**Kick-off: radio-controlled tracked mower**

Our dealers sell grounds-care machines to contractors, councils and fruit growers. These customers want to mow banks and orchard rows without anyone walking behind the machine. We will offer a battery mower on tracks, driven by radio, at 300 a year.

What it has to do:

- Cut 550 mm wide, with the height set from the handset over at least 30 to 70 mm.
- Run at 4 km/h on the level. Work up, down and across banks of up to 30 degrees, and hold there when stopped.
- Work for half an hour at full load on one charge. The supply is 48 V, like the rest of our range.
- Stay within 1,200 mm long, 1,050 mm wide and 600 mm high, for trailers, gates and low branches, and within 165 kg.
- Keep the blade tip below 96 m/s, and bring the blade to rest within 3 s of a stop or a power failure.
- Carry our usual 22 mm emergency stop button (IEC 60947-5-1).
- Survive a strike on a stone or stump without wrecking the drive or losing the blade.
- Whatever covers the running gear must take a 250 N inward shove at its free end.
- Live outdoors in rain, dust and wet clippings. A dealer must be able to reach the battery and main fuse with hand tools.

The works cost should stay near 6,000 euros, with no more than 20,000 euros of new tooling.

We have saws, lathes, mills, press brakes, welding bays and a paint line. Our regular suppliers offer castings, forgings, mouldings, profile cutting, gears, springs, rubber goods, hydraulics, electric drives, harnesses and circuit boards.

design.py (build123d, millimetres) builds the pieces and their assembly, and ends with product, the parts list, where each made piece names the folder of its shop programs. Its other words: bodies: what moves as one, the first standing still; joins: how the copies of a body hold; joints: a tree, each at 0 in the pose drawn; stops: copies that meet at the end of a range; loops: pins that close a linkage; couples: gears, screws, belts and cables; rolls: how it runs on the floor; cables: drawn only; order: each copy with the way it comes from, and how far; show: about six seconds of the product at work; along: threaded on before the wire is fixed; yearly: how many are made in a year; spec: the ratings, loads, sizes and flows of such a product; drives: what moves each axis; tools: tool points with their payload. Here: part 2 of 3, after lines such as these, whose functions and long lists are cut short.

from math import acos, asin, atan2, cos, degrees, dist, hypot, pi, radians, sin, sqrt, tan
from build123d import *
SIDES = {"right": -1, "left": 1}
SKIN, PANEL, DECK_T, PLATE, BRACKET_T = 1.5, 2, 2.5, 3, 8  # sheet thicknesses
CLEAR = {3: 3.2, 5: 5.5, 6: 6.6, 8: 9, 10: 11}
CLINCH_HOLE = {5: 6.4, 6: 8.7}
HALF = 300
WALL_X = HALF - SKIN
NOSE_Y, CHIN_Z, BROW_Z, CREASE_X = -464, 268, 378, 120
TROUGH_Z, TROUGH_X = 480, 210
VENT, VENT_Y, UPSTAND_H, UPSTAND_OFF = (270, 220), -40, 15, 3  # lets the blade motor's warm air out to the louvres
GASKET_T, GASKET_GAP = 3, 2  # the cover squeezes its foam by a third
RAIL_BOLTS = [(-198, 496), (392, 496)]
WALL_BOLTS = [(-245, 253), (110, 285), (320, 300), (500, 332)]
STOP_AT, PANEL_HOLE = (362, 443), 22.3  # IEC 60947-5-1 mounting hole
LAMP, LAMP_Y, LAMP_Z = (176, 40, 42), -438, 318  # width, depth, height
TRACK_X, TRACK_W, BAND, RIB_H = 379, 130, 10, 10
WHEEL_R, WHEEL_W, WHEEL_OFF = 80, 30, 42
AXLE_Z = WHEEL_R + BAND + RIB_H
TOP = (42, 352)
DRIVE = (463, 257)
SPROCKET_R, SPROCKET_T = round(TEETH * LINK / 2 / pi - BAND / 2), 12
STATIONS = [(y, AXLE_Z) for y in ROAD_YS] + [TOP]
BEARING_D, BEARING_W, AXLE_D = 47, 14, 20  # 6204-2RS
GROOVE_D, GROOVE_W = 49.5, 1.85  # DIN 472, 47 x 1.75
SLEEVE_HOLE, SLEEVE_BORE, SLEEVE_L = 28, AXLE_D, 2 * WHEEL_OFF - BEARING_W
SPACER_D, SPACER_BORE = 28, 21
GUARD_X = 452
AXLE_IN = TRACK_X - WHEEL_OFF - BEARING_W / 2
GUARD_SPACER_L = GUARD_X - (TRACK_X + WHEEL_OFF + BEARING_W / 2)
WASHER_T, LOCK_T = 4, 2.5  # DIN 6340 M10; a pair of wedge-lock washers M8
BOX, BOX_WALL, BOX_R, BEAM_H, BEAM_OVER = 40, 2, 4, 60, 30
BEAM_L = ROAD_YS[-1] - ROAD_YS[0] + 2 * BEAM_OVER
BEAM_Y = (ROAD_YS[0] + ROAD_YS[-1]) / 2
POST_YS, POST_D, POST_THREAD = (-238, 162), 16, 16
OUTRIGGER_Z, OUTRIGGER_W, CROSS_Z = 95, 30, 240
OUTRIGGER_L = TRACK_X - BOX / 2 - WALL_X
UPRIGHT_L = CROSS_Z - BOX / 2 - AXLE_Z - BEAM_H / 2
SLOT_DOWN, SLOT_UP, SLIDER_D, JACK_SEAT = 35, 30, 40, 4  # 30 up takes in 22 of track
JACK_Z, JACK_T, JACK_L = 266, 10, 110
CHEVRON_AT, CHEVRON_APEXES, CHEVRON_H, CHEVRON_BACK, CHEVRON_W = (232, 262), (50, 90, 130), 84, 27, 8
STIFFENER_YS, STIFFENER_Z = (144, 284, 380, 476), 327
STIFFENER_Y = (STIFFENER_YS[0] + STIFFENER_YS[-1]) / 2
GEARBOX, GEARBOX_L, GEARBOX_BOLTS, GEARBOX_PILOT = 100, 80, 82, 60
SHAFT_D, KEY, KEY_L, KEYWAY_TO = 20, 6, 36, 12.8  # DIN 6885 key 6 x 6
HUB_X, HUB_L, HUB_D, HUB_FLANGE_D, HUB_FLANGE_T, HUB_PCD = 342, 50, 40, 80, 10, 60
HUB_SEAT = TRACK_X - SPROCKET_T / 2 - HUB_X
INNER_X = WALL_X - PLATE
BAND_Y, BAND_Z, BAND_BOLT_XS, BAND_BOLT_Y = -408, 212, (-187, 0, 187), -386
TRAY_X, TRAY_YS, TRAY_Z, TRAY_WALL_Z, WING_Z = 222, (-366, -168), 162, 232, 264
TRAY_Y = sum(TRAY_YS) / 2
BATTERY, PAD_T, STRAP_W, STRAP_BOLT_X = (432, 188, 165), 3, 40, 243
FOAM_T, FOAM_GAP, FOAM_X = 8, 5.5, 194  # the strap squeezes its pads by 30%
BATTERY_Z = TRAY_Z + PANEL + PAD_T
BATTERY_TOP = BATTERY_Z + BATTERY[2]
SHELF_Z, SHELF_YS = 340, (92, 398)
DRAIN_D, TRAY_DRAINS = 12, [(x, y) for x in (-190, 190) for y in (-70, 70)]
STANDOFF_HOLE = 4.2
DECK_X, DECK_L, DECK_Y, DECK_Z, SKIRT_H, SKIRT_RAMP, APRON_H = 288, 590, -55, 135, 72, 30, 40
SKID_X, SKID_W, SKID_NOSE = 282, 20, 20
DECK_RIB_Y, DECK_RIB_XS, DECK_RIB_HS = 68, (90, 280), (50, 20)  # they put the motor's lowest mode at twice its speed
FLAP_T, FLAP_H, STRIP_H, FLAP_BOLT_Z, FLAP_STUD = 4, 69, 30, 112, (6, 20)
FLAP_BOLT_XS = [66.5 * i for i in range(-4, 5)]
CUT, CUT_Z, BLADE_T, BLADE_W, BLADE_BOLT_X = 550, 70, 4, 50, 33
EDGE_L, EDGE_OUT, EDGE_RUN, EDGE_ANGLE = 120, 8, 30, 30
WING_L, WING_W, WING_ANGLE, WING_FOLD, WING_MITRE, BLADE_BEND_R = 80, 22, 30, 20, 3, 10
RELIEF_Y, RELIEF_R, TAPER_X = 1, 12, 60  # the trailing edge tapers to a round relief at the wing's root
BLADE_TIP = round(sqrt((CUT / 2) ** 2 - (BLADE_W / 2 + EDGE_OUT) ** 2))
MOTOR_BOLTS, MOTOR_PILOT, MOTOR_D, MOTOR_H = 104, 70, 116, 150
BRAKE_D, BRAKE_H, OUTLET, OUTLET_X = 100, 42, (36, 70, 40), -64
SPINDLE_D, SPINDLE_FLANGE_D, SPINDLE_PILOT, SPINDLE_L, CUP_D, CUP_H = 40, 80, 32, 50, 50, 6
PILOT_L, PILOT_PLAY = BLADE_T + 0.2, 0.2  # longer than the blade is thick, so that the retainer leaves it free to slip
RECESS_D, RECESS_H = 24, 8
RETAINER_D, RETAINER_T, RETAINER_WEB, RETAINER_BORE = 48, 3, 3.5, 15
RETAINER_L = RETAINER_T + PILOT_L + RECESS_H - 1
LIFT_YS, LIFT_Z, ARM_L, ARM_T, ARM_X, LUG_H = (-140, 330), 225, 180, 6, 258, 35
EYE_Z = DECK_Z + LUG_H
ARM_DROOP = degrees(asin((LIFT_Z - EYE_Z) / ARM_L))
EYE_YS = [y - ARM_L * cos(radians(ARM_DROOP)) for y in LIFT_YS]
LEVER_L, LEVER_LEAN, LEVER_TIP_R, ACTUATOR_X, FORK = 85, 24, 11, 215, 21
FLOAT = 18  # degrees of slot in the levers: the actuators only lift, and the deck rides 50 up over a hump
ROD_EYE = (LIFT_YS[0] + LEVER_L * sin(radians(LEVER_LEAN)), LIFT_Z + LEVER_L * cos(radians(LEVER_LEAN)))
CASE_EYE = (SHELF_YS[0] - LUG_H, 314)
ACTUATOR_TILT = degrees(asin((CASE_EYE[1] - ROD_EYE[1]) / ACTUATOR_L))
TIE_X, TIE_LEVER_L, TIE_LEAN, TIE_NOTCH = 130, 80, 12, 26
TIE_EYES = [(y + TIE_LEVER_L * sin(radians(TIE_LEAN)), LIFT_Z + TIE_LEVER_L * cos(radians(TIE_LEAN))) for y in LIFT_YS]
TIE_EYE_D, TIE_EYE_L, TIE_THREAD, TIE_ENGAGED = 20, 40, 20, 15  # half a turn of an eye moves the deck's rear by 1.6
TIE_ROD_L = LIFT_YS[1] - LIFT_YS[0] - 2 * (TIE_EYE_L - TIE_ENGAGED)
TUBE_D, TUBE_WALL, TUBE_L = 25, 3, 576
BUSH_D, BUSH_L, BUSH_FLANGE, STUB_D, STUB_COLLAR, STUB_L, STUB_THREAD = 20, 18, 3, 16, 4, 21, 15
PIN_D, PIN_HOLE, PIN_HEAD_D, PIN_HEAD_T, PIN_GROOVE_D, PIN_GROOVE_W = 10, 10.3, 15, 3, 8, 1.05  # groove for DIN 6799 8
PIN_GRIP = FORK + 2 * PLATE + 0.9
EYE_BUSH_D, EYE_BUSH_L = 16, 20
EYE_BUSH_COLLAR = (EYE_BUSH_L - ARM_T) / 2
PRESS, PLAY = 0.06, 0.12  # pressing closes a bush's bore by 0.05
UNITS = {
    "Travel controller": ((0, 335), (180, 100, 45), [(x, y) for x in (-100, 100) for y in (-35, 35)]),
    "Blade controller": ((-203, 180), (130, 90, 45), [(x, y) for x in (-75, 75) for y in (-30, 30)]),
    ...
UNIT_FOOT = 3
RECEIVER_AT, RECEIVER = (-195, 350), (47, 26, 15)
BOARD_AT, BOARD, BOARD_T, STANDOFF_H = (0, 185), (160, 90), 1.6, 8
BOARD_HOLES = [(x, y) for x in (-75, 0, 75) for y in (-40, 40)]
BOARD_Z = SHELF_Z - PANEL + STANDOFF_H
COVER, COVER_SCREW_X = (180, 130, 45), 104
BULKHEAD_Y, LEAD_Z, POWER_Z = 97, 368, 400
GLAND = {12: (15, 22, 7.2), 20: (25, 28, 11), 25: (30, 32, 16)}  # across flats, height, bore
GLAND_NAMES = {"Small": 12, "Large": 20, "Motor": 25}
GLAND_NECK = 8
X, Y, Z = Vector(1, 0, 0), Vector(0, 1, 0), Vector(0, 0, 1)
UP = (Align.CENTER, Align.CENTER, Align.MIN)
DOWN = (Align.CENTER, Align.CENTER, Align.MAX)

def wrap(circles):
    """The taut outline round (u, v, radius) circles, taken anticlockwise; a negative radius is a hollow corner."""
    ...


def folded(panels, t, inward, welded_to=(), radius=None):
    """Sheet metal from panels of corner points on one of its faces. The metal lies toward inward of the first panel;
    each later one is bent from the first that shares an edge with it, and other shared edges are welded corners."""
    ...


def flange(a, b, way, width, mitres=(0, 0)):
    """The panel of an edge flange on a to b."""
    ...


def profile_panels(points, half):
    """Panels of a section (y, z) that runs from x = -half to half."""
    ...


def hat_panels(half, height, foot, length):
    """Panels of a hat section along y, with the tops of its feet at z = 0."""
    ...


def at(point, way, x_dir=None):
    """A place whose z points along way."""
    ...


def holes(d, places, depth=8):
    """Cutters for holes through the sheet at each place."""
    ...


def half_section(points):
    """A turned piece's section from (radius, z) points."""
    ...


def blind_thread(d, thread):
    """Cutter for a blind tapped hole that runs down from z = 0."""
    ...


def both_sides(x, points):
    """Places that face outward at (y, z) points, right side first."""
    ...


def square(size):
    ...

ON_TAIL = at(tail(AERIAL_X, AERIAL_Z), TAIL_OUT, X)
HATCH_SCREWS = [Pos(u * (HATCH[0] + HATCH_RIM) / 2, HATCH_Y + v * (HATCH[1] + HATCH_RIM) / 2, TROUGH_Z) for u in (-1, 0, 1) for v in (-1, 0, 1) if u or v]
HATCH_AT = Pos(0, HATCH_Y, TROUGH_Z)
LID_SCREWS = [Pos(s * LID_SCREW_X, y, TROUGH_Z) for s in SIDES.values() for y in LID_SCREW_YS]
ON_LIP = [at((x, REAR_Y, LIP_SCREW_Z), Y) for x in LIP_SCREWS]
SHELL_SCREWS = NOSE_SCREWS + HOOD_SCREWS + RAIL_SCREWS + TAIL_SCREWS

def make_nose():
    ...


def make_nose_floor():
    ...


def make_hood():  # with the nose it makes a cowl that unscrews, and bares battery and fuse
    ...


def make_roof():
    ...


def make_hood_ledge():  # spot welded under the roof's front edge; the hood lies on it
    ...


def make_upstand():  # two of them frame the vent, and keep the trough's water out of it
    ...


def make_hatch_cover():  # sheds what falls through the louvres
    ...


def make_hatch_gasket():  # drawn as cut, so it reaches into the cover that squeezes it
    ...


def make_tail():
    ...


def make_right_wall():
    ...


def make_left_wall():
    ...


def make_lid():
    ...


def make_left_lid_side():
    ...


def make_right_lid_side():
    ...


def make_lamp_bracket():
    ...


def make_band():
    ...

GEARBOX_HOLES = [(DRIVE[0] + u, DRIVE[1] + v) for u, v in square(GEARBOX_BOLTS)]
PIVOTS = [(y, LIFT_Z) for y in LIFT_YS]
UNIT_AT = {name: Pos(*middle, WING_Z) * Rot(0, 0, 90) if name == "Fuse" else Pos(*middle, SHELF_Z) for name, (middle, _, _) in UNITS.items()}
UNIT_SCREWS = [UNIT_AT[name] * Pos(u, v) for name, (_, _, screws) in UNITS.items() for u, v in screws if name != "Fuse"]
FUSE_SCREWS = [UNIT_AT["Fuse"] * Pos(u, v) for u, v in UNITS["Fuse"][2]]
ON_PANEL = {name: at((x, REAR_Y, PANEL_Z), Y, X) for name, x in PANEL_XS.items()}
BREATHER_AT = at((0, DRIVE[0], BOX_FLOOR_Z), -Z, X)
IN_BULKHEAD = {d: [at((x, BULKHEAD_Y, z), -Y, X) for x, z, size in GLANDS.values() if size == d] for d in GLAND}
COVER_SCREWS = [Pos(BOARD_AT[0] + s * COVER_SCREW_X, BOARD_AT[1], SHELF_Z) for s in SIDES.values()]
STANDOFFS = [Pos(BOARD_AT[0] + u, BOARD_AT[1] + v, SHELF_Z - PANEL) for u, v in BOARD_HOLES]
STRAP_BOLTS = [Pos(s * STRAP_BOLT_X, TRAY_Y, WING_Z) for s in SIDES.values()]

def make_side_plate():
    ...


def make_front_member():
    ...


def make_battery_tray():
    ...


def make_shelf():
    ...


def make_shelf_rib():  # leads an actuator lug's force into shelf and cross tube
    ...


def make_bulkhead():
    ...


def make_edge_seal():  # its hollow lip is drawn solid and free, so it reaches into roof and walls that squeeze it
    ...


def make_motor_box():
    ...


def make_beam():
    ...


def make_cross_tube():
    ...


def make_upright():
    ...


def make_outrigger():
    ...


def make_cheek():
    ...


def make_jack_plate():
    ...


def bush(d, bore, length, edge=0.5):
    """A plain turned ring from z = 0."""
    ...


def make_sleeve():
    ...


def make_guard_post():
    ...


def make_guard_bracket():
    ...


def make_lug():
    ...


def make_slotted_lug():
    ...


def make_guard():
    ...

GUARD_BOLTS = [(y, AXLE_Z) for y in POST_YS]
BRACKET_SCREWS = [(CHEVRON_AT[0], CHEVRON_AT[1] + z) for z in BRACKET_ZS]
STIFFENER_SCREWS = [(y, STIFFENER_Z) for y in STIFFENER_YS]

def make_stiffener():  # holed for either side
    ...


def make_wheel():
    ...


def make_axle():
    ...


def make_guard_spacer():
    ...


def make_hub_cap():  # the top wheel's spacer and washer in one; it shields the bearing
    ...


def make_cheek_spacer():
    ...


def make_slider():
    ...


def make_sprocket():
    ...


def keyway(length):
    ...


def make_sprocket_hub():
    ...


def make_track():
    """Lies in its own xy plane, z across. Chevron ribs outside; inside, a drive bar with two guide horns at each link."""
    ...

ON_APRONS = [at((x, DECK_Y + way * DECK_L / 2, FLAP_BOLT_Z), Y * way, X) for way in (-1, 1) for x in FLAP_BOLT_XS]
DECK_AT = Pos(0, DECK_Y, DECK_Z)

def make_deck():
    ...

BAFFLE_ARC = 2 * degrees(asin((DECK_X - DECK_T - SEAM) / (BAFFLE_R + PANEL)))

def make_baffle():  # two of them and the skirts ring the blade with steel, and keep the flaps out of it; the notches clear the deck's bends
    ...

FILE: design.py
def make_skid():  # welded under a skirt
    heel, rise = DECK_L / 2 - SKIRT_RAMP, SKID_NOSE * (SKIRT_H - APRON_H) / SKIRT_RAMP
    sole, *noses = (profile_panels(points, SKID_W / 2)[0] for points in ([(-heel, 0), (heel, 0)], *([(s * heel, 0), (s * (heel + SKID_NOSE), rise)] for s in (-1, 1))))
    with BuildPart() as skid:
        add(folded([sole, *noses], PLATE, -Z))
    return skid.part


def make_deck_rib():
    half = [(DECK_RIB_XS[1], 0), *zip(DECK_RIB_XS[::-1], DECK_RIB_HS[::-1])]
    with BuildPart() as rib:
        with BuildSketch() as outline:
            Polygon(*half, *[(-x, z) for x, z in half[::-1]], align=None)
            fillet([v for v in outline.vertices() if v.Y > 0], 8)
        extrude(amount=PLATE / 2, both=True)
    return rib.part


def apron_strip(height, thickness):
    with BuildPart() as strip:
        with BuildSketch():
            with Locations((0, (STRIP_H - height) / 2)):
                RectangleRounded(2 * DECK_X - 6, height, 3)
            with Locations(*[(x, 0) for x in FLAP_BOLT_XS]):
                Circle(CLEAR[6] / 2, mode=Mode.SUBTRACT)
        extrude(amount=thickness)
    return strip.part


def make_flap():
    return apron_strip(FLAP_H, FLAP_T)


def make_clamp_strip():
    return apron_strip(STRIP_H, PLATE)


def blade_blank():
    """It turns clockwise as seen from above, so that its drag tightens the spindle bolt."""
    half, edge, root = BLADE_W / 2, BLADE_W / 2 + EDGE_OUT, BLADE_TIP - WING_L
    step, relief = (BLADE_TIP - EDGE_L - EDGE_RUN, -half), (root, RELIEF_Y)
    arm = [step, (BLADE_TIP - EDGE_L, -edge), (BLADE_TIP, -edge), (BLADE_TIP, WING_FOLD), (root, WING_FOLD), relief, (TAPER_X, half)]
    bar = [(s * x, s * y, 0) for s in (1, -1) for x, y in arm]
    lift = lambda s: (0, s * cos(radians(WING_ANGLE)), sin(radians(WING_ANGLE)))
    wings = [flange((s * root, s * WING_FOLD, 0), (s * BLADE_TIP, s * WING_FOLD, 0), lift(s), WING_W, (0, WING_MITRE)) for s in (1, -1)]
    hollows = [(s * x, s * y, BLADE_T / 2) for s in (1, -1) for x, y in (step, relief)]
    with BuildPart() as blade:
        add(folded([bar, *wings], BLADE_T, Z, radius=BLADE_BEND_R))
        fillet([blade.edges().sort_by_distance(corner)[0] for corner in hollows], RELIEF_R)
        add(holes(SPINDLE_PILOT + PILOT_PLAY, [Pos()]) + holes(CLEAR[5], [Pos(s * BLADE_BOLT_X, 0) for s in (1, -1)]), mode=Mode.SUBTRACT)
    return blade.part


def make_blade():
    edge = BLADE_W / 2 + EDGE_OUT
    with BuildPart() as blade:
        add(blade_blank())
        for s in (1, -1):
            with BuildSketch(Plane.YZ):
                Polygon((s * edge, 0), (s * edge, BLADE_T), (s * (edge - BLADE_T / tan(radians(EDGE_ANGLE))), BLADE_T), align=None)
            extrude(amount=CUT / 2, dir=(-s, 0, 0), mode=Mode.SUBTRACT)
    return blade.part


def make_blade_hub():  # z = 0 is the blade's seat
    bore, body, rim, pilot, cup, foot, top = SHAFT_D / 2, SPINDLE_D / 2, SPINDLE_FLANGE_D / 2, SPINDLE_PILOT / 2, CUP_D / 2, -PILOT_L, SPINDLE_L + CUP_H
    outside = [(pilot - 0.5, foot), (pilot, foot + 0.5), (pilot, 0), (rim - 0.5, 0), (rim, 0.5), (rim, HUB_FLANGE_T - 0.5), (rim - 0.5, HUB_FLANGE_T), (cup, HUB_FLANGE_T), (cup, top - 0.5), (cup - 0.5, top)]
    inside = [(body, top), (body, SPINDLE_L), (bore + 0.5, SPINDLE_L), (bore, SPINDLE_L - 0.5), (bore, RECESS_H), (RECESS_D / 2, RECESS_H), (RECESS_D / 2, foot + 0.5), (RECESS_D / 2 + 0.5, foot)]  # the cup keeps grass off the seal
    with BuildPart() as hub:
        revolve(half_section(outside + inside), Axis.Z)
        add(keyway(top), mode=Mode.SUBTRACT)
        with Locations(*[(s * BLADE_BOLT_X, 0) for s in (1, -1)]):
            Hole(CLEAR[5] / 2)
    return hub.part


def make_blade_retainer():  # holds the hub on its shaft, hides the screw, and carries the blade if its bolts shear
    with BuildPart() as retainer:
        Cylinder(RETAINER_D / 2, RETAINER_T, align=UP)
        Cylinder((RECESS_D - PILOT_PLAY) / 2, RETAINER_L, align=UP)
        chamfer(retainer.edges().filter_by(GeomType.CIRCLE).sort_by(Axis.Z)[::3], 0.5)
        Hole(CLEAR[8] / 2)
        Cylinder(RETAINER_BORE / 2, RETAINER_L - RETAINER_WEB, align=UP, mode=Mode.SUBTRACT)
    return retainer.part


# Deck lift


def make_lift_tube():
    with BuildPart() as tube:
        with BuildSketch():
            Circle(TUBE_D / 2)
            Circle(TUBE_D / 2 - TUBE_WALL, mode=Mode.SUBTRACT)
        extrude(amount=TUBE_L / 2, both=True)
        with Locations(Pos(Z * TUBE_L / 2), Pos(Z * -TUBE_L / 2)):
            Cylinder(BUSH_D / 2, 2 * (BUSH_L + 2), mode=Mode.SUBTRACT)
    return tube.part


def crank(length, tip_r, eye, thickness):
    with BuildPart() as link:
        with BuildSketch():
            add(wrap([(0, 0, 21), (length, 0, tip_r)]))
            Circle(TUBE_D / 2 + 0.15, mode=Mode.SUBTRACT)
            with Locations((length, 0)):
                Circle(eye / 2, mode=Mode.SUBTRACT)
        extrude(amount=thickness / 2, both=True)
    return link.part


def make_lift_arm():
    return crank(ARM_L, 15, EYE_BUSH_D, ARM_T)


def make_lever():
    ends = [Vector(LEVER_L, 0).rotate(Axis.Z, turn) for turn in (0, FLOAT)]
    with BuildPart() as lever:
        with BuildSketch():
            add(wrap([(0, 0, 21), *((end.X, end.Y, LEVER_TIP_R) for end in ends)]))
            Circle(TUBE_D / 2 + 0.15, mode=Mode.SUBTRACT)
            SlotCenterPoint((ends[0] + ends[1]) / 2, ends[0], PIN_HOLE, mode=Mode.SUBTRACT)
        extrude(amount=PLATE / 2, both=True)
    return lever.part


def make_tie_lever():
    return crank(TIE_LEVER_L, 12, PIN_HOLE, PLATE)


def make_tie_eye():  # z = 0 is its pin, which lies along x
    with BuildPart() as eye:
        with Locations((0, 0, TIE_EYE_L)):
            Cylinder(TIE_EYE_D / 2, TIE_EYE_L + TIE_EYE_D / 2, align=DOWN)
        chamfer(eye.edges().filter_by(GeomType.CIRCLE), 1)
        add([Pos(Z * TIE_EYE_L) * blind_thread(10, TIE_THREAD), *holes(PIN_D, [at((0, 0, 0), X)], TIE_EYE_D)], mode=Mode.SUBTRACT)
    return eye.part


def flanged_bush_section(d, bore, length, flange_d, flange_t):
    """(radius, z) points; the flange stands on z = 0, the shank hangs below it."""
    r, b = (d + PRESS) / 2, bore / 2
    return [(b + 0.3, -length), (r - 0.5, -length), (r, 0.5 - length), (r, 0), (flange_d / 2, 0), (flange_d / 2, flange_t), (b, flange_t), (b, 0.3 - length)]


PIVOT_BUSH = (BUSH_D, STUB_D, BUSH_L, TUBE_D, BUSH_FLANGE)
EYE_BUSH = (EYE_BUSH_D, PIN_D, EYE_BUSH_L - EYE_BUSH_COLLAR, 20, EYE_BUSH_COLLAR)


def make_pivot_bush():
    with BuildPart() as piece:
        revolve(half_section(flanged_bush_section(*PIVOT_BUSH)), Axis.Z)
    return piece.part


def make_eye_bush():
    with BuildPart() as piece:
        revolve(half_section(flanged_bush_section(*EYE_BUSH)), Axis.Z)
    return piece.part


def make_stub():
    with BuildPart() as stub:
        Cylinder(SPACER_D / 2, STUB_COLLAR, align=DOWN)
        Cylinder((STUB_D - PLAY) / 2, STUB_COLLAR + STUB_L, align=DOWN)
        chamfer(stub.edges().sort_by(Axis.Z)[0], 1)
        add(blind_thread(8, STUB_THREAD), mode=Mode.SUBTRACT)
    return stub.part


PIN_L = PIN_GRIP + PIN_GROOVE_W + 3


def make_clevis_pin():
    with BuildPart() as pin:
        Cylinder(PIN_HEAD_D / 2, PIN_HEAD_T, align=UP)
        Cylinder((PIN_D - PLAY) / 2, PIN_L, align=DOWN)
        chamfer(pin.edges().sort_by(Axis.Z)[0], 0.8)
        add(Pos(Z * -(PIN_GRIP + PIN_GROOVE_W)) * bush(PIN_HEAD_D, PIN_GROOVE_D, PIN_GROOVE_W, 0), mode=Mode.SUBTRACT)
    return pin.part


# Battery and control


def rubber_pad(length, width, thickness):
    with BuildPart() as pad:
        with BuildSketch():
            RectangleRounded(length, width, 5)
        extrude(amount=thickness)
    return pad.part


def make_battery_mat():
    return rubber_pad(340, 180, PAD_T)


def make_strap_pad():  # drawn as cut, so it reaches into the strap that squeezes it
    return rubber_pad(STRAP_W, STRAP_W, FOAM_T)


def hat(half, height, foot, length, thickness, screw_x, screw):
    """A hat section with its feet on z = 0."""
    with BuildPart() as piece:
        add(Pos(Z * thickness) * folded(hat_panels(half, height - thickness, foot, length), thickness, -Z))
        add(holes(CLEAR[screw], [Pos(s * screw_x, 0) for s in SIDES.values()]), mode=Mode.SUBTRACT)
    return piece.part


def make_battery_strap():
    return hat(TRAY_X, BATTERY_TOP + FOAM_GAP + PLATE - WING_Z, 34, STRAP_W, PLATE, STRAP_BOLT_X, 6)


def make_board_cover():
    return hat(COVER[0] / 2, COVER[2], 24, COVER[1], SKIN, COVER_SCREW_X, 5)


def make_control_board():
    with BuildPart() as board:
        with BuildSketch():
            Rectangle(*BOARD)
            with Locations(*BOARD_HOLES):
                Circle(CLEAR[3] / 2, mode=Mode.SUBTRACT)
        extrude(amount=BOARD_T)
    return board.part


# Bought units

SHAFT_SHOULDER = HUB_X - INNER_X
SHAFT_END = SHAFT_SHOULDER + HUB_L - 1
SPINDLE_SHOULDER = DECK_Z - CUT_Z - BLADE_T - SPINDLE_L
SPINDLE_END = DECK_Z - CUT_Z - BLADE_T - RECESS_H - 1


def make_gearmotor():  # z = 0 is its flange
    with BuildPart() as unit:
        with BuildSketch():
            RectangleRounded(GEARBOX, GEARBOX, 8)
        extrude(amount=-GEARBOX_L)
        Cylinder(45, GEARBOX_L + 120, align=DOWN)  # motor
        Cylinder(39, GEARBOX_L + 160, align=DOWN)  # brake
        Cylinder(GEARBOX_PILOT / 2, PLATE + 2, align=UP)
        Cylinder(26, SHAFT_SHOULDER - 3, align=UP)  # output bearing and seal
        with Locations((0, 45, -GEARBOX_L - 90)):
            Box(36, 24, 44)  # cable outlet
        Cylinder(12.55, SHAFT_SHOULDER, align=UP, mode=Mode.SUBTRACT)
        with Locations(*square(GEARBOX_BOLTS)):
            Cylinder(8 / 2, 20, align=DOWN, mode=Mode.SUBTRACT)
    return unit.part


def keyed_shaft(shoulder, end):
    """An output shaft along z with a DIN 6885 keyway and an M8 end thread."""
    with BuildPart() as shaft:
        Cylinder(12.5, shoulder, align=UP)
        Cylinder(SHAFT_D / 2, end, align=UP)
        chamfer(shaft.edges().sort_by(Axis.Z)[-1], 1)
        with BuildSketch(Plane.YZ.offset(SHAFT_D / 2 - 3.5)):
            with Locations((0, (shoulder + end) / 2)):
                SlotOverall(KEY_L, KEY, rotation=90)
        extrude(amount=KEY, mode=Mode.SUBTRACT)
        with Locations((0, 0, end)):
            Cylinder(8 / 2, 22, align=DOWN, mode=Mode.SUBTRACT)
    return shaft.part


def make_gearmotor_shaft():
    return keyed_shaft(SHAFT_SHOULDER, SHAFT_END)


def make_key():
    with BuildPart() as key:
        with BuildSketch(Plane.YZ.offset(SHAFT_D / 2 - 3.5)):
            SlotOverall(KEY_L, KEY, rotation=90)
        extrude(amount=KEY)
    return key.part


def make_blade_motor():  # z = 0 is its flange
    with BuildPart() as motor:
        with BuildSketch():
            RectangleRounded(MOTOR_BOLTS + 20, MOTOR_BOLTS + 20, 10)
        extrude(amount=-14)
        Cylinder(MOTOR_D / 2 - 7, MOTOR_H, align=DOWN)
        with Locations((0, 0, -30)):
            with PolarLocations(MOTOR_D / 2 - 4, 24):
                Box(8, 3, MOTOR_H - 40, align=DOWN)  # fins
        with Locations((0, 0, -MOTOR_H)):
            Cylinder(BRAKE_D / 2, BRAKE_H, align=DOWN)
        with Locations((0, OUTLET_X, -MOTOR_H)):
            Box(*OUTLET, rotation=(0, 0, 90), align=UP)  # cable outlet
        Cylinder(MOTOR_PILOT / 2, DECK_T, align=UP)
        Cylinder(SPINDLE_D / 2 - 2, SPINDLE_SHOULDER - 2, align=UP)
        Cylinder(12.55, SPINDLE_SHOULDER, align=UP, mode=Mode.SUBTRACT)
        with Locations(*square(MOTOR_BOLTS)):
            Cylinder(8 / 2, 14, align=DOWN, mode=Mode.SUBTRACT)
    return motor.part


def make_blade_motor_shaft():
    return keyed_shaft(SPINDLE_SHOULDER, SPINDLE_END)


def make_actuator():  # z = 0 is the rear eye, whose pin lies along x
    with BuildPart() as case:
        with BuildSketch(Plane.XY.offset(15)):
            with Locations((0, 19)):
                SlotCenterToCenter(38, 40, rotation=90)
        extrude(amount=35)  # gear case
        with Locations((0, 0, 50)):
            Cylinder(16, 85, align=UP)
            Cylinder(10.05, 85, align=UP, mode=Mode.SUBTRACT)
            with Locations((0, 38)):
                Cylinder(18, 75, align=UP)  # motor
        with Locations((0, 0, -10)):
            Cylinder(10, 25, align=UP)
        add(holes(PIN_D, [at((0, 0, 0), X)], 12), mode=Mode.SUBTRACT)
    return case.part


def make_actuator_rod():  # z = 0 is its eye
    with BuildPart() as rod:
        with Locations((0, 0, 10)):
            Cylinder(10, 115, align=DOWN)
        add(holes(PIN_D, [at((0, 0, 0), X)], 12), mode=Mode.SUBTRACT)
    return rod.part


TERMINAL_H = 10
BATTERY_POSTS = [(150, 65), (-150, 65), (-60, 65)]  # plus, minus, charge plug
POSTS = {
    "Travel controller": [(x, 38) for x in (-70, -45, 45, 70)] + [(x, -38) for x in (-70, 0, 70)],
    "Blade controller": [(x, 32) for x in (-40, 0, 40)] + [(x, -32) for x in (0, 40)],
    "Converter": [(x, -25) for x in (-22, 0, 22)],
    "Contactor": [(-16, 12), (16, 12), (0, -20)],
    "Tilt sensor": [(0, 0)],
    "Fuse": [(-28, 0), (28, 0)],
    "Bus bar": [(x, 0) for x in (-42, -14, 14, 42)],
}


def make_battery():
    with BuildPart() as pack:
        with BuildSketch():
            RectangleRounded(*BATTERY[:2], 8)
        extrude(amount=BATTERY[2])
        with Locations(*[(x, y, BATTERY[2]) for x, y in BATTERY_POSTS]):
            Cylinder(8, TERMINAL_H, align=UP)
    return pack.part


def make_unit(name):  # a cased unit on a screwed foot, with its terminals on top
    _, (length, width, height), screws = UNITS[name]
    with BuildPart() as unit:
        with BuildSketch():
            RectangleRounded(length + 36, width, 4)
            with Locations(*screws):
                Circle(CLEAR[5] / 2, mode=Mode.SUBTRACT)
        extrude(amount=UNIT_FOOT)
        with BuildSketch():
            RectangleRounded(length, width, 4)
        extrude(amount=height)
        if "controller" in name:
            with Locations((0, 0, height)):
                with GridLocations(8, 0, length // 8 - 1, 1):
                    Box(2.5, width - 44, 8, align=UP)  # fins
        with Locations(*[(x, y, height) for x, y in POSTS[name]]):
            Cylinder(6, TERMINAL_H, align=UP)
    return unit.part


def make_receiver():
    with BuildPart() as receiver:
        with BuildSketch():
            RectangleRounded(*RECEIVER[:2], 3)
        extrude(amount=RECEIVER[2])
    return receiver.part


LENS, LED_XS, LAMP_SCREWS = (158, 20), [26 * i - 65 for i in range(6)], [(47 * i - 70.5, v) for i in range(4) for v in (-16, 16)]


def make_lamp():  # it shines along +z from z = 0
    width, depth, height = LAMP
    with BuildPart() as lamp:
        with BuildSketch():
            RectangleRounded(width, height, 4)
        extrude(amount=-depth)
        with BuildSketch():
            RectangleRounded(*LENS, 3)
        extrude(amount=-10, mode=Mode.SUBTRACT)
        with Locations(*LAMP_SCREWS):
            Hole(3 / 2, 8)
        add([at((s * width / 2, 0, -depth / 2), X * s) * blind_thread(6, 12) for s in SIDES.values()], mode=Mode.SUBTRACT)
    return lamp.part


def make_reflector():
    with BuildPart() as reflector:
        with BuildSketch(Plane.XY.offset(-2)):
            RectangleRounded(*LENS, 3)
        extrude(amount=-8)
        with Locations(*[(x, 0, -2) for x in LED_XS]):
            Cone(3, 9, 6, align=DOWN, mode=Mode.SUBTRACT)
    return reflector.part


def make_lens():
    with BuildPart() as lens:
        with BuildSketch():
            RectangleRounded(*LENS, 3)
        extrude(amount=-2)
    return lens.part


NECK_D, NECK_L, STOP_TRAVEL = 22, 16, 4  # M22 x 1.5


def panel_head(d, height):
    """A head on z = 0 with its threaded neck below."""
    with BuildPart() as head:
        Cylinder(d / 2, height, align=UP)
        chamfer(head.edges().sort_by(Axis.Z)[-1], 1.5)
        Cylinder(NECK_D / 2, NECK_L, align=DOWN)
    return head.part


def make_stop_bezel():
    with BuildPart() as bezel:
        add(panel_head(54, 4))
        with Locations((0, 0, 4)):
            Cylinder(7.05, 16, align=DOWN, mode=Mode.SUBTRACT)
        with Locations(*[(0, s * 23.5, 4) for s in (1, -1)]):
            Cylinder(2, 1.6, align=UP)  # screw heads
        fillet(bezel.edges().group_by(Axis.Z)[-1], 1)
    return bezel.part


def make_stop_knob():
    with BuildPart() as knob:
        with Locations((0, 0, 4 + STOP_TRAVEL)):
            Cylinder(19.5, 15, align=UP)
            fillet(knob.edges().sort_by(Axis.Z)[-1], 3)
            Cylinder(21, 3, align=UP)  # skirt
            Cylinder(7, 15, align=DOWN)
        with BuildSketch(knob.faces().sort_by(Axis.Z)[-1]):
            Circle(15)
        extrude(amount=-1, mode=Mode.SUBTRACT)
    return knob.part


def make_stop_contacts():  # screws on the neck from behind
    with BuildPart() as block:
        Cylinder(16, NECK_L + 2, align=DOWN)
        with Locations((0, 0, -NECK_L - 2)):
            Box(30, 40, 26, align=DOWN)
        Cylinder(NECK_D / 2, NECK_L, align=DOWN, mode=Mode.SUBTRACT)
    return block.part


def make_isolator():  # goes in from behind
    with BuildPart() as switch:
        Cylinder(25, 34, align=DOWN)
        Cylinder(NECK_D / 2, NECK_L, align=UP)
        with Locations((0, 0, NECK_L)):
            Box(19, 7, 16, align=UP)  # key
        with Locations((-13, 0, -34), (13, 0, -34)):
            Cylinder(5, TERMINAL_H, align=DOWN)
    return switch.part


def make_charge_socket():
    return panel_head(34, 14)


def make_control_fuse():
    with BuildPart() as holder:
        add(panel_head(28, 12))
        with Locations(*[(s * 5, 0, -NECK_L) for s in SIDES.values()]):
            Cylinder(2.5, TERMINAL_H, align=DOWN)
    return holder.part


def make_gauge():
    return panel_head(30, 6)


def make_aerial():
    with BuildPart() as aerial:
        add(panel_head(32, 8))
        Cone(8, 5, 60, align=UP)
    return aerial.part


def make_beam_cap():
    with BuildPart() as cap:
        with BuildSketch():
            RectangleRounded(BOX, BEAM_H, BOX_R)
        extrude(amount=3)
        with BuildSketch():
            RectangleRounded(BOX - 2 * BOX_WALL, BEAM_H - 2 * BOX_WALL, BOX_R - BOX_WALL)
            RectangleRounded(BOX - 4 * BOX_WALL, BEAM_H - 4 * BOX_WALL, 1, mode=Mode.SUBTRACT)
        extrude(amount=-12)
    return cap.part


# Standard parts

HEXAGON = {5: (8, 3.5, 4.7), 6: (10, 4, 5.2), 8: (13, 5.3, 6.8), 10: (16, 6.4, 8.4), 12: (17, 5, 5), 20: (27, 6, 6), 22: (28, 6, 6), 25: (32, 6, 6)}  # across flats, head, nut
BUTTON = {3: (5.6, 2.4), 5: (9.5, 2.75), 6: (10.5, 3.3)}


def hexagon(flats, height):
    corner, edge = flats / sqrt(3), flats * 0.06
    with BuildPart() as head:
        with BuildSketch():
            RegularPolygon(corner, 6)
        extrude(amount=height)
        revolve(half_section([(0, 0), (flats / 2 - 0.05, 0), (corner + 0.05, edge), (corner + 0.05, height - edge), (flats / 2 - 0.05, height), (0, height)]), Axis.Z, mode=Mode.INTERSECT)
    return head.part


def shank(d, length):
    return Solid.revolve(half_section([(0, 0), (0, -length), (d / 2 - 0.6, -length), (d / 2, 0.6 - length), (d / 2, 0)]), 360, Axis.Z)


def hex_bolt(d, length):
    with BuildPart() as bolt:
        add([hexagon(*HEXAGON[d][:2]), shank(d, length)])
    return bolt.part


def button_screw(d, length, flange_d=0):
    across, height = BUTTON[d]
    lift = 1.2 if flange_d else 0
    with BuildPart() as screw:
        with BuildSketch(Plane.XZ):
            with BuildLine():
                Polyline((across / 5, height), (0, height), (0, 0), (across / 2, 0), (across / 2, height * 0.15))
                ThreePointArc((across / 2, height * 0.15), (across * 0.38, height * 0.66), (across / 5, height))
            make_face()
        revolve(axis=Axis.Z)
        if flange_d:
            Cylinder(flange_d / 2, lift, align=UP)
        add(shank(d, length))
        with BuildSketch(Plane.XY.offset(height)):
            RegularPolygon(d * 0.33, 6)
        extrude(amount=-height * 0.6, mode=Mode.SUBTRACT)
    return screw.part


def cap_screw(d, length, across, height, key):
    with BuildPart() as screw:
        Cylinder(across / 2, height, align=UP)
        add(shank(d, length))
        with BuildSketch(Plane.XY.offset(height)):
            RegularPolygon(key / 2, 6, major_radius=False)
        extrude(amount=-height / 2, mode=Mode.SUBTRACT)
    return screw.part


def stud(d, length):
    with BuildPart() as piece:
        Cylinder(d / 2, length, align=UP)
        chamfer(piece.edges().sort_by(Axis.Z)[-1], 0.6)
    return piece.part


def nut(d, collar=0):
    flats, _, height = HEXAGON[d]
    with BuildPart() as piece:
        add(hexagon(flats, height))
        if collar:
            with Locations((0, 0, height)):
                Cone(flats * 0.47, flats * 0.4, collar, align=UP)
        Hole(d / 2)
    return piece.part


def gland(d):
    flats, height, bore = GLAND[d]
    with BuildPart() as piece:
        Cylinder(flats * 0.55, height, align=UP)
        fillet(piece.edges().sort_by(Axis.Z)[-1], 3)
        add(hexagon(flats, flats / 4))
        Cylinder(d / 2, GLAND_NECK, align=DOWN)
        Hole(bore / 2)
    return piece.part


def make_breather():  # drains and vents the shut bay
    with BuildPart() as plug:
        add(hexagon(*HEXAGON[DRAIN_D][:2]))
        Cylinder(DRAIN_D / 2, GLAND_NECK, align=DOWN)
    return plug.part


def clinch_nut(d):
    across, height = {5: (8.7, 2), 6: (11, 4)}[d]
    with BuildPart() as piece:
        Cylinder(across / 2, height, align=UP)
        Cylinder(CLINCH_HOLE[d] / 2, 0.9, align=DOWN)
        Hole(d / 2)
    return piece.part


def open_ring(d, bore, thickness, gap):
    with BuildPart() as ring:
        add(bush(d, bore, thickness, 0))
        Box(d, gap, thickness, align=(Align.MIN, Align.CENTER, Align.MIN), mode=Mode.SUBTRACT)
    return ring.part


# Where each copy stands: the right side's copies first


def upright(x):
    """The place of a piece that is drawn in (y, z), and rises toward +x from there."""
    return Plane.YZ.offset(x).location


def sunk(places, depth):
    return [place * Pos(0, 0, -depth) for place in places]


def behind(places, depth):
    """Places that face the other way, depth further in."""
    return [place * Rot(180, 0, 0) for place in sunk(places, depth)]


def across(x, y, z, turn=0):
    return upright(x) * Pos(y, z) * Rot(0, 0, turn)


def along_actuator(x, eye):
    return Pos(x, *eye) * Rot(90 + ACTUATOR_TILT, 0, 0)


SIGNS = list(SIDES.values())
WHEELS = [at((s * TRACK_X + way * WHEEL_OFF * s, y, z), X * s * way, Z) for s in SIGNS for y, z in STATIONS for way in (-1, 1)]
AXLE_INSIDE = behind(both_sides(AXLE_IN, STATIONS), 0)
AXLE_OUTSIDE = [at((s * (GUARD_X + PLATE * ((y, z) != TOP)), y, z), X * s, Y) for s in SIGNS for y, z in STATIONS]
DRIVES = [at((s * INNER_X, *DRIVE), X * s, Y * s) for s in SIGNS]
HUBS = [at((s * HUB_X, *DRIVE), X * s, Y) for s in SIGNS]
SHAFTS = sunk(HUBS, SHAFT_SHOULDER)
SPINDLE = at((0, DECK_Y, DECK_Z), -Z, Y)
BLADE_SEAT = at((0, DECK_Y, CUT_Z + BLADE_T), Z, Y)
RETAINER_AT = BLADE_SEAT * Pos(0, 0, -PILOT_L - RETAINER_T)
SHEAR_BOLTS = [BLADE_SEAT * Pos(s * BLADE_BOLT_X, 0) for s in SIGNS]
FLAPS = [at((0, DECK_Y + way * DECK_L / 2, FLAP_BOLT_Z), Y * way, X * -way) for way in (-1, 1)]
ARM_EYES = [(s * ARM_X, y, EYE_Z) for y in EYE_YS for s in SIGNS]
FORKS = [(side * (FORK + PLATE) / 2) for side in (-1, 1)]
PIN_WAYS = [(eye, X * (1 if eye[0] > 0 else -1) * (1 if eye[1] < 0 else -1)) for eye in ARM_EYES] + [((s * ACTUATOR_X, *eye), X * -s) for eye in (ROD_EYE, CASE_EYE) for s in SIGNS] + [((TIE_X, *eye), -X) for eye in TIE_EYES]
TIE_ENDS = [at((TIE_X, *eye), Y * way, X) for eye, way in zip(TIE_EYES, (1, -1))]
PINS = [at(Vector(eye) + way * (FORK / 2 + PLATE), way, Z) for eye, way in PIN_WAYS]
TUBE_ENDS = [at((s * TUBE_L / 2, y, LIFT_Z), X * s) for y in LIFT_YS for s in SIGNS]
STUBS = [at((s * INNER_X, y, LIFT_Z), X * s) for y in LIFT_YS for s in SIGNS]
LAMP_AT = at((0, LAMP_Y - LAMP[1] / 2, LAMP_Z), -Y, X)
STOP = at((-HALF, *STOP_AT), -X, Y)
JACKS = [Pos(s * TRACK_X, TOP[0], TOP[1] - SLIDER_D / 2 + JACK_SEAT - JACK_L) * Rot(180, 0, 0) for s in SIGNS]
BAND_BOLTS = [Pos(x, BAND_BOLT_Y, BAND_Z + SKIN + PLATE) for x in BAND_BOLT_XS]
BULKHEAD_AT = Plane.XZ.offset(-BULKHEAD_Y - SKIN / 2).location
LOCKED = {  # the seats of the M8 bolts, each with a wedge-lock washer
    "Gearmotor": both_sides(WALL_X, GEARBOX_HOLES),
    "Sprocket": [hub * Rot(0, 0, 45 + 90 * k) * Pos(HUB_PCD / 2, 0, HUB_SEAT + SPROCKET_T) for hub in HUBS for k in range(4)],
    "Hub": sunk(HUBS, -HUB_L - WASHER_T),
    "Stub": sunk(STUBS, -PLATE),
    "Blade motor": [SPINDLE * Pos(u, v, DECK_T) for u, v in square(MOTOR_BOLTS)],
    "Spindle": behind([RETAINER_AT], RETAINER_WEB - RETAINER_L),
}

PLACES = {
    "Side plate": [upright(-WALL_X), upright(INNER_X)],
    "Front member": [Pos(0, BAND_Y + SKIN, BAND_Z + SKIN)],
    "Battery tray": [Pos(0, TRAY_Y, TRAY_Z)],
    "Shelf": [Pos()],
    "Shelf rib": [upright(s * ACTUATOR_X + x) for s in SIGNS for x in FORKS],
    "Bulkhead": [BULKHEAD_AT],
    "Edge seal": [BULKHEAD_AT],
    "Motor box": [Pos()],
    "Cross tube": [Pos(0, POST_YS[1], CROSS_Z) * Rot(0, 0, 90)],
    "Beam": [Pos(s * TRACK_X, BEAM_Y, AXLE_Z) for s in SIGNS],
    "Upright": [Pos(s * TRACK_X, POST_YS[1], CROSS_Z - BOX / 2 - UPRIGHT_L / 2) * Rot(90, 0, 0) for s in SIGNS],
    "Outrigger": [Pos(s * (WALL_X + OUTRIGGER_L / 2), POST_YS[0], OUTRIGGER_Z) * Rot(0, 0, 90) for s in SIGNS],
    "Sleeve": both_sides(TRACK_X - SLEEVE_L / 2, STATIONS[:4]),
    "Cheek": [upright(s * TRACK_X + x) for s in SIGNS for x in (-BOX / 2 - PANEL, BOX / 2)],
    "Jack plate": [Pos(s * TRACK_X, TOP[0], JACK_Z) for s in SIGNS],
    "Guard post": both_sides(TRACK_X + BOX / 2, GUARD_BOLTS),
    "Guard bracket": [at((s * (TRACK_X + BOX / 2), *CHEVRON_AT), X * s, Z * -s) for s in SIGNS],
    "Actuator lug": [across(s * ACTUATOR_X + x, *CASE_EYE, 90) for s in SIGNS for x in FORKS],
    "Beam cap": [at((s * TRACK_X, BEAM_Y + way * BEAM_L / 2, AXLE_Z), Y * way, X) for s in SIGNS for way in (-1, 1)],
    "Wheel": WHEELS,
    "Bearing inner": sunk(WHEELS, BEARING_W / 2),
    "Bearing outer": sunk(WHEELS, BEARING_W / 2),
    "Circlip": sunk(WHEELS, -BEARING_W / 2),
    "Axle": both_sides(AXLE_IN + 0.5, STATIONS),
    "Guard spacer": both_sides(GUARD_X - GUARD_SPACER_L, STATIONS[:4]),
    "Hub cap": both_sides(GUARD_X - GUARD_SPACER_L, [TOP]),
    "Cheek spacer": [across(s * TRACK_X + x, *TOP) for s in SIGNS for x in (-SLEEVE_L / 2, BOX / 2 + PANEL)],
    "Slider": [across(s * TRACK_X - BOX / 2, *TOP) for s in SIGNS],
    "Inner washer": AXLE_INSIDE,
    "Inner axle bolt": sunk(AXLE_INSIDE, -WASHER_T),
    "Outer washer": both_sides(GUARD_X + PLATE, STATIONS[:4]),
    "Outer axle bolt": sunk(AXLE_OUTSIDE, -WASHER_T),
    "Jack bolt": JACKS,
    "Jack nut": [Pos(s * TRACK_X, TOP[0], JACK_Z - HEXAGON[10][2]) for s in SIGNS],
    "Track": [upright(s * TRACK_X) for s in SIGNS],

    "Guard": [upright(-GUARD_X - PLATE), upright(GUARD_X)],
    "Guard bolt": both_sides(GUARD_X + PLATE, GUARD_BOLTS),
    "Stiffener": [at((s * GUARD_X, STIFFENER_Y, STIFFENER_Z), X * s, Y * s) for s in SIGNS],
    "Stiffener screw": both_sides(GUARD_X + PLATE, STIFFENER_SCREWS),
    "Stiffener nut": behind(both_sides(GUARD_X, STIFFENER_SCREWS), PANEL),
    "Bracket screw": both_sides(GUARD_X + PLATE, BRACKET_SCREWS),
    "Bracket nut": behind(both_sides(GUARD_X, BRACKET_SCREWS), BRACKET_T),
    "Gearmotor": DRIVES,
    "Gearmotor shaft": SHAFTS,
    "Sprocket key": sunk(SHAFTS, -(SHAFT_SHOULDER + SHAFT_END) / 2),
    "Sprocket hub": HUBS,
    "Sprocket": sunk(HUBS, -HUB_SEAT - SPROCKET_T / 2),
    "Hub washer": sunk(HUBS, -HUB_L),
    "Lift tube": [across(0, *pivot) for pivot in PIVOTS],
    "Lift arm": [across(s * ARM_X, *pivot, 180 + ARM_DROOP) for pivot in PIVOTS for s in SIGNS],
    "Lever": [across(s * ACTUATOR_X + x, *PIVOTS[0], 90 - LEVER_LEAN) for s in SIGNS for x in FORKS],
    "Tie lever": [across(TIE_X + x, *pivot, 90 - TIE_LEAN) for pivot in PIVOTS for x in FORKS],
    "Tie eye": TIE_ENDS,
    "Tie nut": sunk(TIE_ENDS, -TIE_EYE_L),
    "Tie rod": behind(TIE_ENDS[:1], TIE_ENGAGED - TIE_EYE_L),
    "Pivot bush": TUBE_ENDS,
    "Eye bush": [at((x + ARM_T / 2 * (1 if x > 0 else -1), y, z), X * x) for x, y, z in ARM_EYES],
    "Stub": STUBS,
    "Clevis pin": PINS,
    "Pin clip": sunk(PINS, PIN_GRIP + PIN_GROOVE_W),
    "Actuator": [along_actuator(s * ACTUATOR_X, CASE_EYE) for s in SIGNS],
    "Actuator rod": [along_actuator(s * ACTUATOR_X, ROD_EYE) for s in SIGNS],
    "Deck": [DECK_AT],
    "Deck lug": [across(x + fork, y, z) for x, y, z in ARM_EYES[:2] for fork in FORKS],
    "Slotted lug": [across(x + fork, y, z) for x, y, z in ARM_EYES[2:] for fork in FORKS],
    "Baffle": [DECK_AT * Pos(Z * -SKIRT_H) * Rot(0, 0, way * 90 - BAFFLE_ARC / 2) for way in (-1, 1)],
    "Skid": [DECK_AT * Pos(s * SKID_X, 0, -SKIRT_H) for s in SIGNS],
    "Deck rib": [DECK_AT * Plane.XZ.offset(-way * DECK_RIB_Y).location for way in (-1, 1)],
    "Flap": FLAPS,
    "Clamp strip": sunk(FLAPS, -FLAP_T),
    "Flap stud": sunk(ON_APRONS, DECK_T),
    "Flap washer": sunk(ON_APRONS, -FLAP_T - PLATE),
    "Flap nut": sunk(ON_APRONS, -FLAP_T - PLATE - 1.6),
    "Blade motor": [SPINDLE],
    "Blade motor shaft": [SPINDLE],
    "Blade key": [SPINDLE * Pos(0, 0, (SPINDLE_SHOULDER + SPINDLE_END) / 2)],
    "Blade hub": [BLADE_SEAT],
    "Blade": sunk([BLADE_SEAT], BLADE_T),
    "Blade bolt": behind(SHEAR_BOLTS, BLADE_T),
    "Blade nut": sunk(SHEAR_BOLTS, -HUB_FLANGE_T),
    "Blade retainer": [RETAINER_AT],
    **{f"{name} lock washer": seats for name, seats in LOCKED.items()},
    **{f"{name} bolt": sunk(seats, -LOCK_T) for name, seats in LOCKED.items()},
    "Battery mat": [Pos(0, TRAY_Y, TRAY_Z + PANEL)],
    "Battery": [Pos(0, TRAY_Y, BATTERY_Z)],
    "Strap pad": [Pos(s * FOAM_X, TRAY_Y, BATTERY_TOP) for s in SIGNS],
    "Battery strap": [Pos(0, TRAY_Y, WING_Z)],
    "Strap bolt": sunk(STRAP_BOLTS, -PLATE),
    "Strap nut": behind(STRAP_BOLTS, PANEL),
    **{name: [place] for name, place in UNIT_AT.items()},
    "Fuse screw": sunk(FUSE_SCREWS, -UNIT_FOOT),
    "Fuse nut": behind(FUSE_SCREWS, PANEL),
    "Unit screw": sunk(UNIT_SCREWS, -UNIT_FOOT),
    "Shelf nut": behind(UNIT_SCREWS + COVER_SCREWS, PANEL),
    "Receiver": [Pos(*RECEIVER_AT, SHELF_Z)],
    "Standoff": STANDOFFS,
    "Control board": [Pos(*BOARD_AT, BOARD_Z)],
    "Board screw": sunk(STANDOFFS, -STANDOFF_H - BOARD_T),
    "Board cover": [Pos(*BOARD_AT, SHELF_Z)],
    "Cover screw": sunk(COVER_SCREWS, -SKIN),
    **{f"{size} gland": IN_BULKHEAD[d] for size, d in GLAND_NAMES.items()},
    **{f"{size} gland nut": behind(IN_BULKHEAD[d], SKIN) for size, d in GLAND_NAMES.items()},
    "Breather": [BREATHER_AT],
    "Breather nut": behind([BREATHER_AT], SKIN),
    "Band": [Pos(0, BAND_Y, BAND_Z)],
    "Band bolt": BAND_BOLTS,
    "Band nut": behind(BAND_BOLTS, PLATE + SKIN),
    "Right wall": [upright(-HALF)],
    "Left wall": [upright(WALL_X)],
    "Wall bolt": both_sides(HALF, WALL_BOLTS),
    "Wall nut": behind(both_sides(WALL_X, WALL_BOLTS), PLATE),
    "Nose": [Pos()],
    "Nose floor": [Pos(Z * CHIN_Z)],
    "Hood": [Pos()],
    "Roof": [Pos()],
    "Hood ledge": [Pos()],
    "Upstand": [Pos(0, VENT_Y, TROUGH_Z) * Rot(0, 0, turn) for turn in (0, 180)],
    "Hatch gasket": [HATCH_AT],
    "Hatch cover": sunk([HATCH_AT], -GASKET_GAP),
    "Hatch screw": sunk(HATCH_SCREWS, -GASKET_GAP - SKIN),
    "Hatch nut": behind(HATCH_SCREWS, SKIN),
    "Tail": [Pos()],
    "Rail bolt": both_sides(HALF, RAIL_BOLTS),
    "Rail nut": behind(both_sides(WALL_X, RAIL_BOLTS), SKIN),
    "Shell screw": both_sides(HALF, SHELL_SCREWS),
    "Shell nut": behind(both_sides(WALL_X, SHELL_SCREWS), SKIN),
    "Lip screw": sunk(ON_LIP, -SKIN),
    "Lip nut": behind(ON_LIP, SKIN),
    "Lid": [Pos()],
    "Right lid side": [Pos()],
    "Left lid side": [Pos()],
    "Lid screw": sunk(LID_SCREWS, -SKIN),
    "Lid nut": behind(LID_SCREWS, SKIN),
    "Lamp bracket": [Pos(0, LAMP_Y, CHIN_Z + SKIN)],
    "Lamp": [LAMP_AT],
    "Reflector": [LAMP_AT],
    "Lens": [LAMP_AT],
    "Bezel screw": [LAMP_AT * Pos(u, v) for u, v in LAMP_SCREWS],
    "Lamp bolt": both_sides(LAMP[0] / 2 + PANEL, [(LAMP_Y, LAMP_Z)]),
    "Stop bezel": [STOP],
    "Stop knob": [STOP],
    "Stop contacts": sunk([STOP], SKIN),
    **{name: sunk([place], SKIN * (name == "Isolator")) for name, place in ON_PANEL.items()},
    "Aerial": [ON_TAIL],
    "Panel nut": [ON_PANEL["Isolator"]] + behind([*list(ON_PANEL.values())[1:], ON_TAIL], SKIN),
}


def put(name, piece):
    return [place * piece for place in PLACES[name]]


if __name__ == "__main__":
    m5_screw, m6_screw, m6_flanged, m6_bolt = button_screw(5, 8), button_screw(6, 12), button_screw(6, 10, 13.6), hex_bolt(6, 12)
    m8_bolt, m8_long, m10_bolt = hex_bolt(8, 16), hex_bolt(8, 20), hex_bolt(10, 25)
    m5_clinch, m6_clinch, m6_nut = clinch_nut(5), clinch_nut(6), nut(6, 1.8)
    axle_washer, lug, key = bush(28, 10.5, WASHER_T, 0.4), make_lug(), make_key()
    lock_washer = bush(13.5, 8.7, LOCK_T, 0)
    assembly = Compound(children=[
        *put("Side plate", make_side_plate()),  # Side plate
        *put("Front member", make_front_member()),  # Front member
        *put("Battery tray", make_battery_tray()),  # Battery tray
        *put("Shelf", make_shelf()),  # Shelf
        *put("Shelf rib", make_shelf_rib()),  # Shelf rib
        *put("Bulkhead", make_bulkhead()),  # Bulkhead
        *put("Edge seal", make_edge_seal()),  # Edge seal
        *put("Motor box", make_motor_box()),  # Motor box
        *put("Cross tube", make_cross_tube()),  # Cross tube
        *put("Beam", make_beam()),  # Beam
        *put("Upright", make_upright()),  # Upright
        *put("Outrigger", make_outrigger()),  # Outrigger
        *put("Sleeve", make_sleeve()),  # Sleeve
        *put("Cheek", make_cheek()),  # Cheek
        *put("Jack plate", make_jack_plate()),  # Jack plate
        *put("Guard post", make_guard_post()),  # Guard post
        *put("Guard bracket", make_guard_bracket()),  # Guard bracket
        *put("Actuator lug", lug),  # Actuator lug
        *put("Beam cap", make_beam_cap()),  # Beam cap
        *put("Wheel", make_wheel()),  # Wheel
        *put("Bearing inner", bush(28.6, AXLE_D, BEARING_W, 0)),  # Bearing inner
        *put("Bearing outer", bush(BEARING_D, 29.2, BEARING_W, 0.3)),  # Bearing outer
        *put("Circlip", open_ring(GROOVE_D, 42, 1.75, 10)),  # Circlip
        *put("Axle", make_axle()),  # Axle
        *put("Guard spacer", make_guard_spacer()),  # Guard spacer
        *put("Hub cap", make_hub_cap()),  # Hub cap
        *put("Cheek spacer", make_cheek_spacer()),  # Cheek spacer
        *put("Slider", make_slider()),  # Slider
        *put("Inner washer", axle_washer),  # Inner washer
        *put("Inner axle bolt", m10_bolt),  # Inner axle bolt
        *put("Outer washer", axle_washer),  # Outer washer
        *put("Outer axle bolt", m10_bolt),  # Outer axle bolt
        *put("Jack bolt", hex_bolt(10, JACK_L)),  # Jack bolt
        *put("Jack nut", nut(10)),  # Jack nut
        *put("Track", make_track()),  # Track
        *put("Guard", make_guard()),  # Guard
        *put("Guard bolt", m6_bolt),  # Guard bolt
        *put("Stiffener", make_stiffener()),  # Stiffener
        *put("Stiffener screw", m6_screw),  # Stiffener screw
        *put("Stiffener nut", m6_clinch),  # Stiffener nut
        *put("Bracket screw", button_screw(6, 16)),  # Bracket screw
        *put("Bracket nut", m6_clinch),  # Bracket nut
        *put("Gearmotor", make_gearmotor()),  # Gearmotor
        *put("Gearmotor shaft", make_gearmotor_shaft()),  # Gearmotor shaft
        *put("Sprocket key", key),  # Sprocket key
        *put("Sprocket hub", make_sprocket_hub()),  # Sprocket hub
        *put("Sprocket", make_sprocket()),  # Sprocket
        *put("Hub washer", bush(30, 8.4, WASHER_T, 0.4)),  # Hub washer
        *put("Lift tube", make_lift_tube()),  # Lift tube
        *put("Lift arm", make_lift_arm()),  # Lift arm
        *put("Lever", make_lever()),  # Lever
        *put("Tie lever", make_tie_lever()),  # Tie lever
        *put("Tie eye", make_tie_eye()),  # Tie eye
        *put("Tie nut", nut(10)),  # Tie nut
        *put("Tie rod", shank(10, TIE_ROD_L)),  # Tie rod
        *put("Pivot bush", make_pivot_bush()),  # Pivot bush
        *put("Eye bush", make_eye_bush()),  # Eye bush
        *put("Stub", make_stub()),  # Stub
        *put("Clevis pin", make_clevis_pin()),  # Clevis pin
        *put("Pin clip", open_ring(16, PIN_GROOVE_D, 1, 6.5)),  # Pin clip
        *put("Actuator", make_actuator()),  # Actuator
        *put("Actuator rod", make_actuator_rod()),  # Actuator rod
        *put("Deck", make_deck()),  # Deck
        *put("Deck lug", lug),  # Deck lug
        *put("Slotted lug", make_slotted_lug()),  # Slotted lug
        *put("Baffle", make_baffle()),  # Baffle
        *put("Skid", make_skid()),  # Skid
        *put("Deck rib", make_deck_rib()),  # Deck rib
        *put("Flap", make_flap()),  # Flap
        *put("Clamp strip", make_clamp_strip()),  # Clamp strip
        *put("Flap stud", stud(*FLAP_STUD)),  # Flap stud
        *put("Flap washer", bush(12, 6.4, 1.6, 0)),  # Flap washer
        *put("Flap nut", m6_nut),  # Flap nut
        *put("Blade motor", make_blade_motor()),  # Blade motor
        *put("Blade motor shaft", make_blade_motor_shaft()),  # Blade motor shaft
        *put("Blade key", key),  # Blade key
        *put("Blade hub", make_blade_hub()),  # Blade hub
        *put("Blade", make_blade()),  # Blade
        *put("Blade bolt", hex_bolt(5, 25)),  # Blade bolt
        *put("Blade nut", nut(5, 1.5)),  # Blade nut
        *put("Blade retainer", make_blade_retainer()),  # Blade retainer
        *put("Gearmotor lock washer", lock_washer),  # Gearmotor lock washer
        *put("Sprocket lock washer", lock_washer),  # Sprocket lock washer
        *put("Hub lock washer", lock_washer),  # Hub lock washer
        *put("Stub lock washer", lock_washer),  # Stub lock washer
        *put("Blade motor lock washer", lock_washer),  # Blade motor lock washer
        *put("Spindle lock washer", lock_washer),  # Spindle lock washer
        *put("Gearmotor bolt", m8_long),  # Gearmotor bolt
        *put("Sprocket bolt", hex_bolt(8, 25)),  # Sprocket bolt
        *put("Hub bolt", m8_long),  # Hub bolt
        *put("Stub bolt", m8_bolt),  # Stub bolt
        *put("Blade motor bolt", m8_bolt),  # Blade motor bolt
        *put("Spindle bolt", cap_screw(8, 25, 13, 8, 6)),  # Spindle bolt
        *put("Battery mat", make_battery_mat()),  # Battery mat
        *put("Battery", make_battery()),  # Battery
        *put("Strap pad", make_strap_pad()),  # Strap pad
        *put("Battery strap", make_battery_strap()),  # Battery strap
        *put("Strap bolt", m6_bolt),  # Strap bolt
        *put("Strap nut", m6_clinch),  # Strap nut
        *put("Travel controller", make_unit("Travel controller")),  # Travel controller
        *put("Blade controller", make_unit("Blade controller")),  # Blade controller
        *put("Converter", make_unit("Converter")),  # Converter
        *put("Contactor", make_unit("Contactor")),  # Contactor
        *put("Fuse", make_unit("Fuse")),  # Fuse
        *put("Fuse screw", m5_screw),  # Fuse screw
        *put("Fuse nut", m5_clinch),  # Fuse nut
        *put("Tilt sensor", make_unit("Tilt sensor")),  # Tilt sensor
        *put("Bus bar", make_unit("Bus bar")),  # Bus bar
        *put("Unit screw", m5_screw),  # Unit screw
        *put("Shelf nut", m5_clinch),  # Shelf nut
        *put("Receiver", make_receiver()),  # Receiver
        *put("Standoff", bush(STANDOFF_HOLE, 3, STANDOFF_H, 0)),  # Standoff
        *put("Control board", make_control_board()),  # Control board
        *put("Board screw", button_screw(3, 6)),  # Board screw
        *put("Board cover", make_board_cover()),  # Board cover
        *put("Cover screw", m5_screw),  # Cover screw
        *put("Small gland", gland(12)),  # Small gland
        *put("Small gland nut", nut(12)),  # Small gland nut
        *put("Large gland", gland(20)),  # Large gland
        *put("Large gland nut", nut(20)),  # Large gland nut
        *put("Motor gland", gland(25)),  # Motor gland
        *put("Motor gland nut", nut(25)),  # Motor gland nut
        *put("Breather", make_breather()),  # Breather
        *put("Breather nut", nut(DRAIN_D)),  # Breather nut
        *put("Band", make_band()),  # Band
        *put("Band bolt", hex_bolt(6, 20)),  # Band bolt
        *put("Band nut", m6_nut),  # Band nut
        *put("Right wall", make_right_wall()),  # Right wall
        *put("Left wall", make_left_wall()),  # Left wall
        *put("Wall bolt", hex_bolt(6, 10)),  # Wall bolt
        *put("Wall nut", m6_clinch),  # Wall nut
        *put("Nose", make_nose()),  # Nose
        *put("Nose floor", make_nose_floor()),  # Nose floor
        *put("Hood", make_hood()),  # Hood
        *put("Roof", make_roof()),  # Roof
        *put("Hood ledge", make_hood_ledge()),  # Hood ledge
        *put("Upstand", make_upstand()),  # Upstand
        *put("Hatch gasket", make_hatch_gasket()),  # Hatch gasket
        *put("Hatch cover", make_hatch_cover()),  # Hatch cover
        *put("Hatch screw", button_screw(5, 10)),  # Hatch screw
        *put("Hatch nut", m5_clinch),  # Hatch nut
        *put("Tail", make_tail()),  # Tail
        *put("Rail bolt", m6_flanged),  # Rail bolt
        *put("Rail nut", m6_clinch),  # Rail nut
        *put("Shell screw", m5_screw),  # Shell screw
        *put("Shell nut", m5_clinch),  # Shell nut
        *put("Lip screw", m5_screw),  # Lip screw
        *put("Lip nut", m5_clinch),  # Lip nut
        *put("Lid", make_lid()),  # Lid
        *put("Right lid side", make_right_lid_side()),  # Right lid side
        *put("Left lid side", make_left_lid_side()),  # Left lid side
        *put("Lid screw", m6_flanged),  # Lid screw
        *put("Lid nut", m6_clinch),  # Lid nut
        *put("Lamp bracket", make_lamp_bracket()),  # Lamp bracket
        *put("Lamp", make_lamp()),  # Lamp
        *put("Reflector", make_reflector()),  # Reflector
        *put("Lens", make_lens()),  # Lens
        *put("Bezel screw", cap_screw(3, 6, 5.5, 3, 2.5)),  # Bezel screw
        *put("Lamp bolt", m6_bolt),  # Lamp bolt
        *put("Stop bezel", make_stop_bezel()),  # Stop bezel
        *put("Stop knob", make_stop_knob()),  # Stop knob
        *put("Stop contacts", make_stop_contacts()),  # Stop contacts
        *put("Isolator", make_isolator()),  # Isolator
        *put("Control fuse", make_control_fuse()),  # Control fuse
        *put("Charge socket", make_charge_socket()),  # Charge socket
        *put("Gauge", make_gauge()),  # Gauge
        *put("Aerial", make_aerial()),  # Aerial
        *put("Panel nut", nut(NECK_D)),  # Panel nut
    ])


def every(*names):
    return [f"{name}-{k + 1}" for name in names for k in range(len(PLACES[name]))]


def share(i, parts, *names):
    """The i-th of so many equal shares of each piece's copies: a side, a shaft or a wheel."""
    return [copy for name in names for count in [len(PLACES[name]) // parts] for copy in every(name)[i * count : (i + 1) * count]]


def place_of(copy):
    name, _, number = copy.rpartition("-")
    return PLACES[name][int(number) - 1]


def rounded(vector):
    return [round(v, 4) for v in Vector(vector)]


def step(copies, way, travel):
    return [{"put": copies, "from": rounded(way), "travel": travel}]


def guided(copies, *moves):
    return [{"put": copies, "path": [rounded(move) for move in moves]}]


def fit(copies, travel, way=Z):
    """Steps in which each copy comes in along its own axis."""
    ways = {}
    for copy in copies:
        ways.setdefault(tuple(rounded(Plane(place_of(copy)).from_local_coords(way) - place_of(copy).position)), []).append(copy)
    return [s for direction, alike in ways.items() for s in step(alike, direction, travel)]


def swung(copies, travel, clear):
    """Steps for pieces in close quarters: along their axis, and clear by a move that depends on their height."""
    return [s for copy in copies for s in guided([copy], Plane(place_of(copy)).z_dir * travel, clear(place_of(copy).position.Z))]


def group(name, first, *steps):
    return [{"group": name, "steps": [{"put": first}, *sum(steps, [])]}]


def joined(how, copies, to):
    """Each copy to its share of the others."""
    return [[copy, to[k * len(to) // len(copies)], how] for k, copy in enumerate(copies)]


ORANGE, BLACK, ZINC, DARK = "#f4480c paint", "black paint", "zinc steel", "blackened steel"
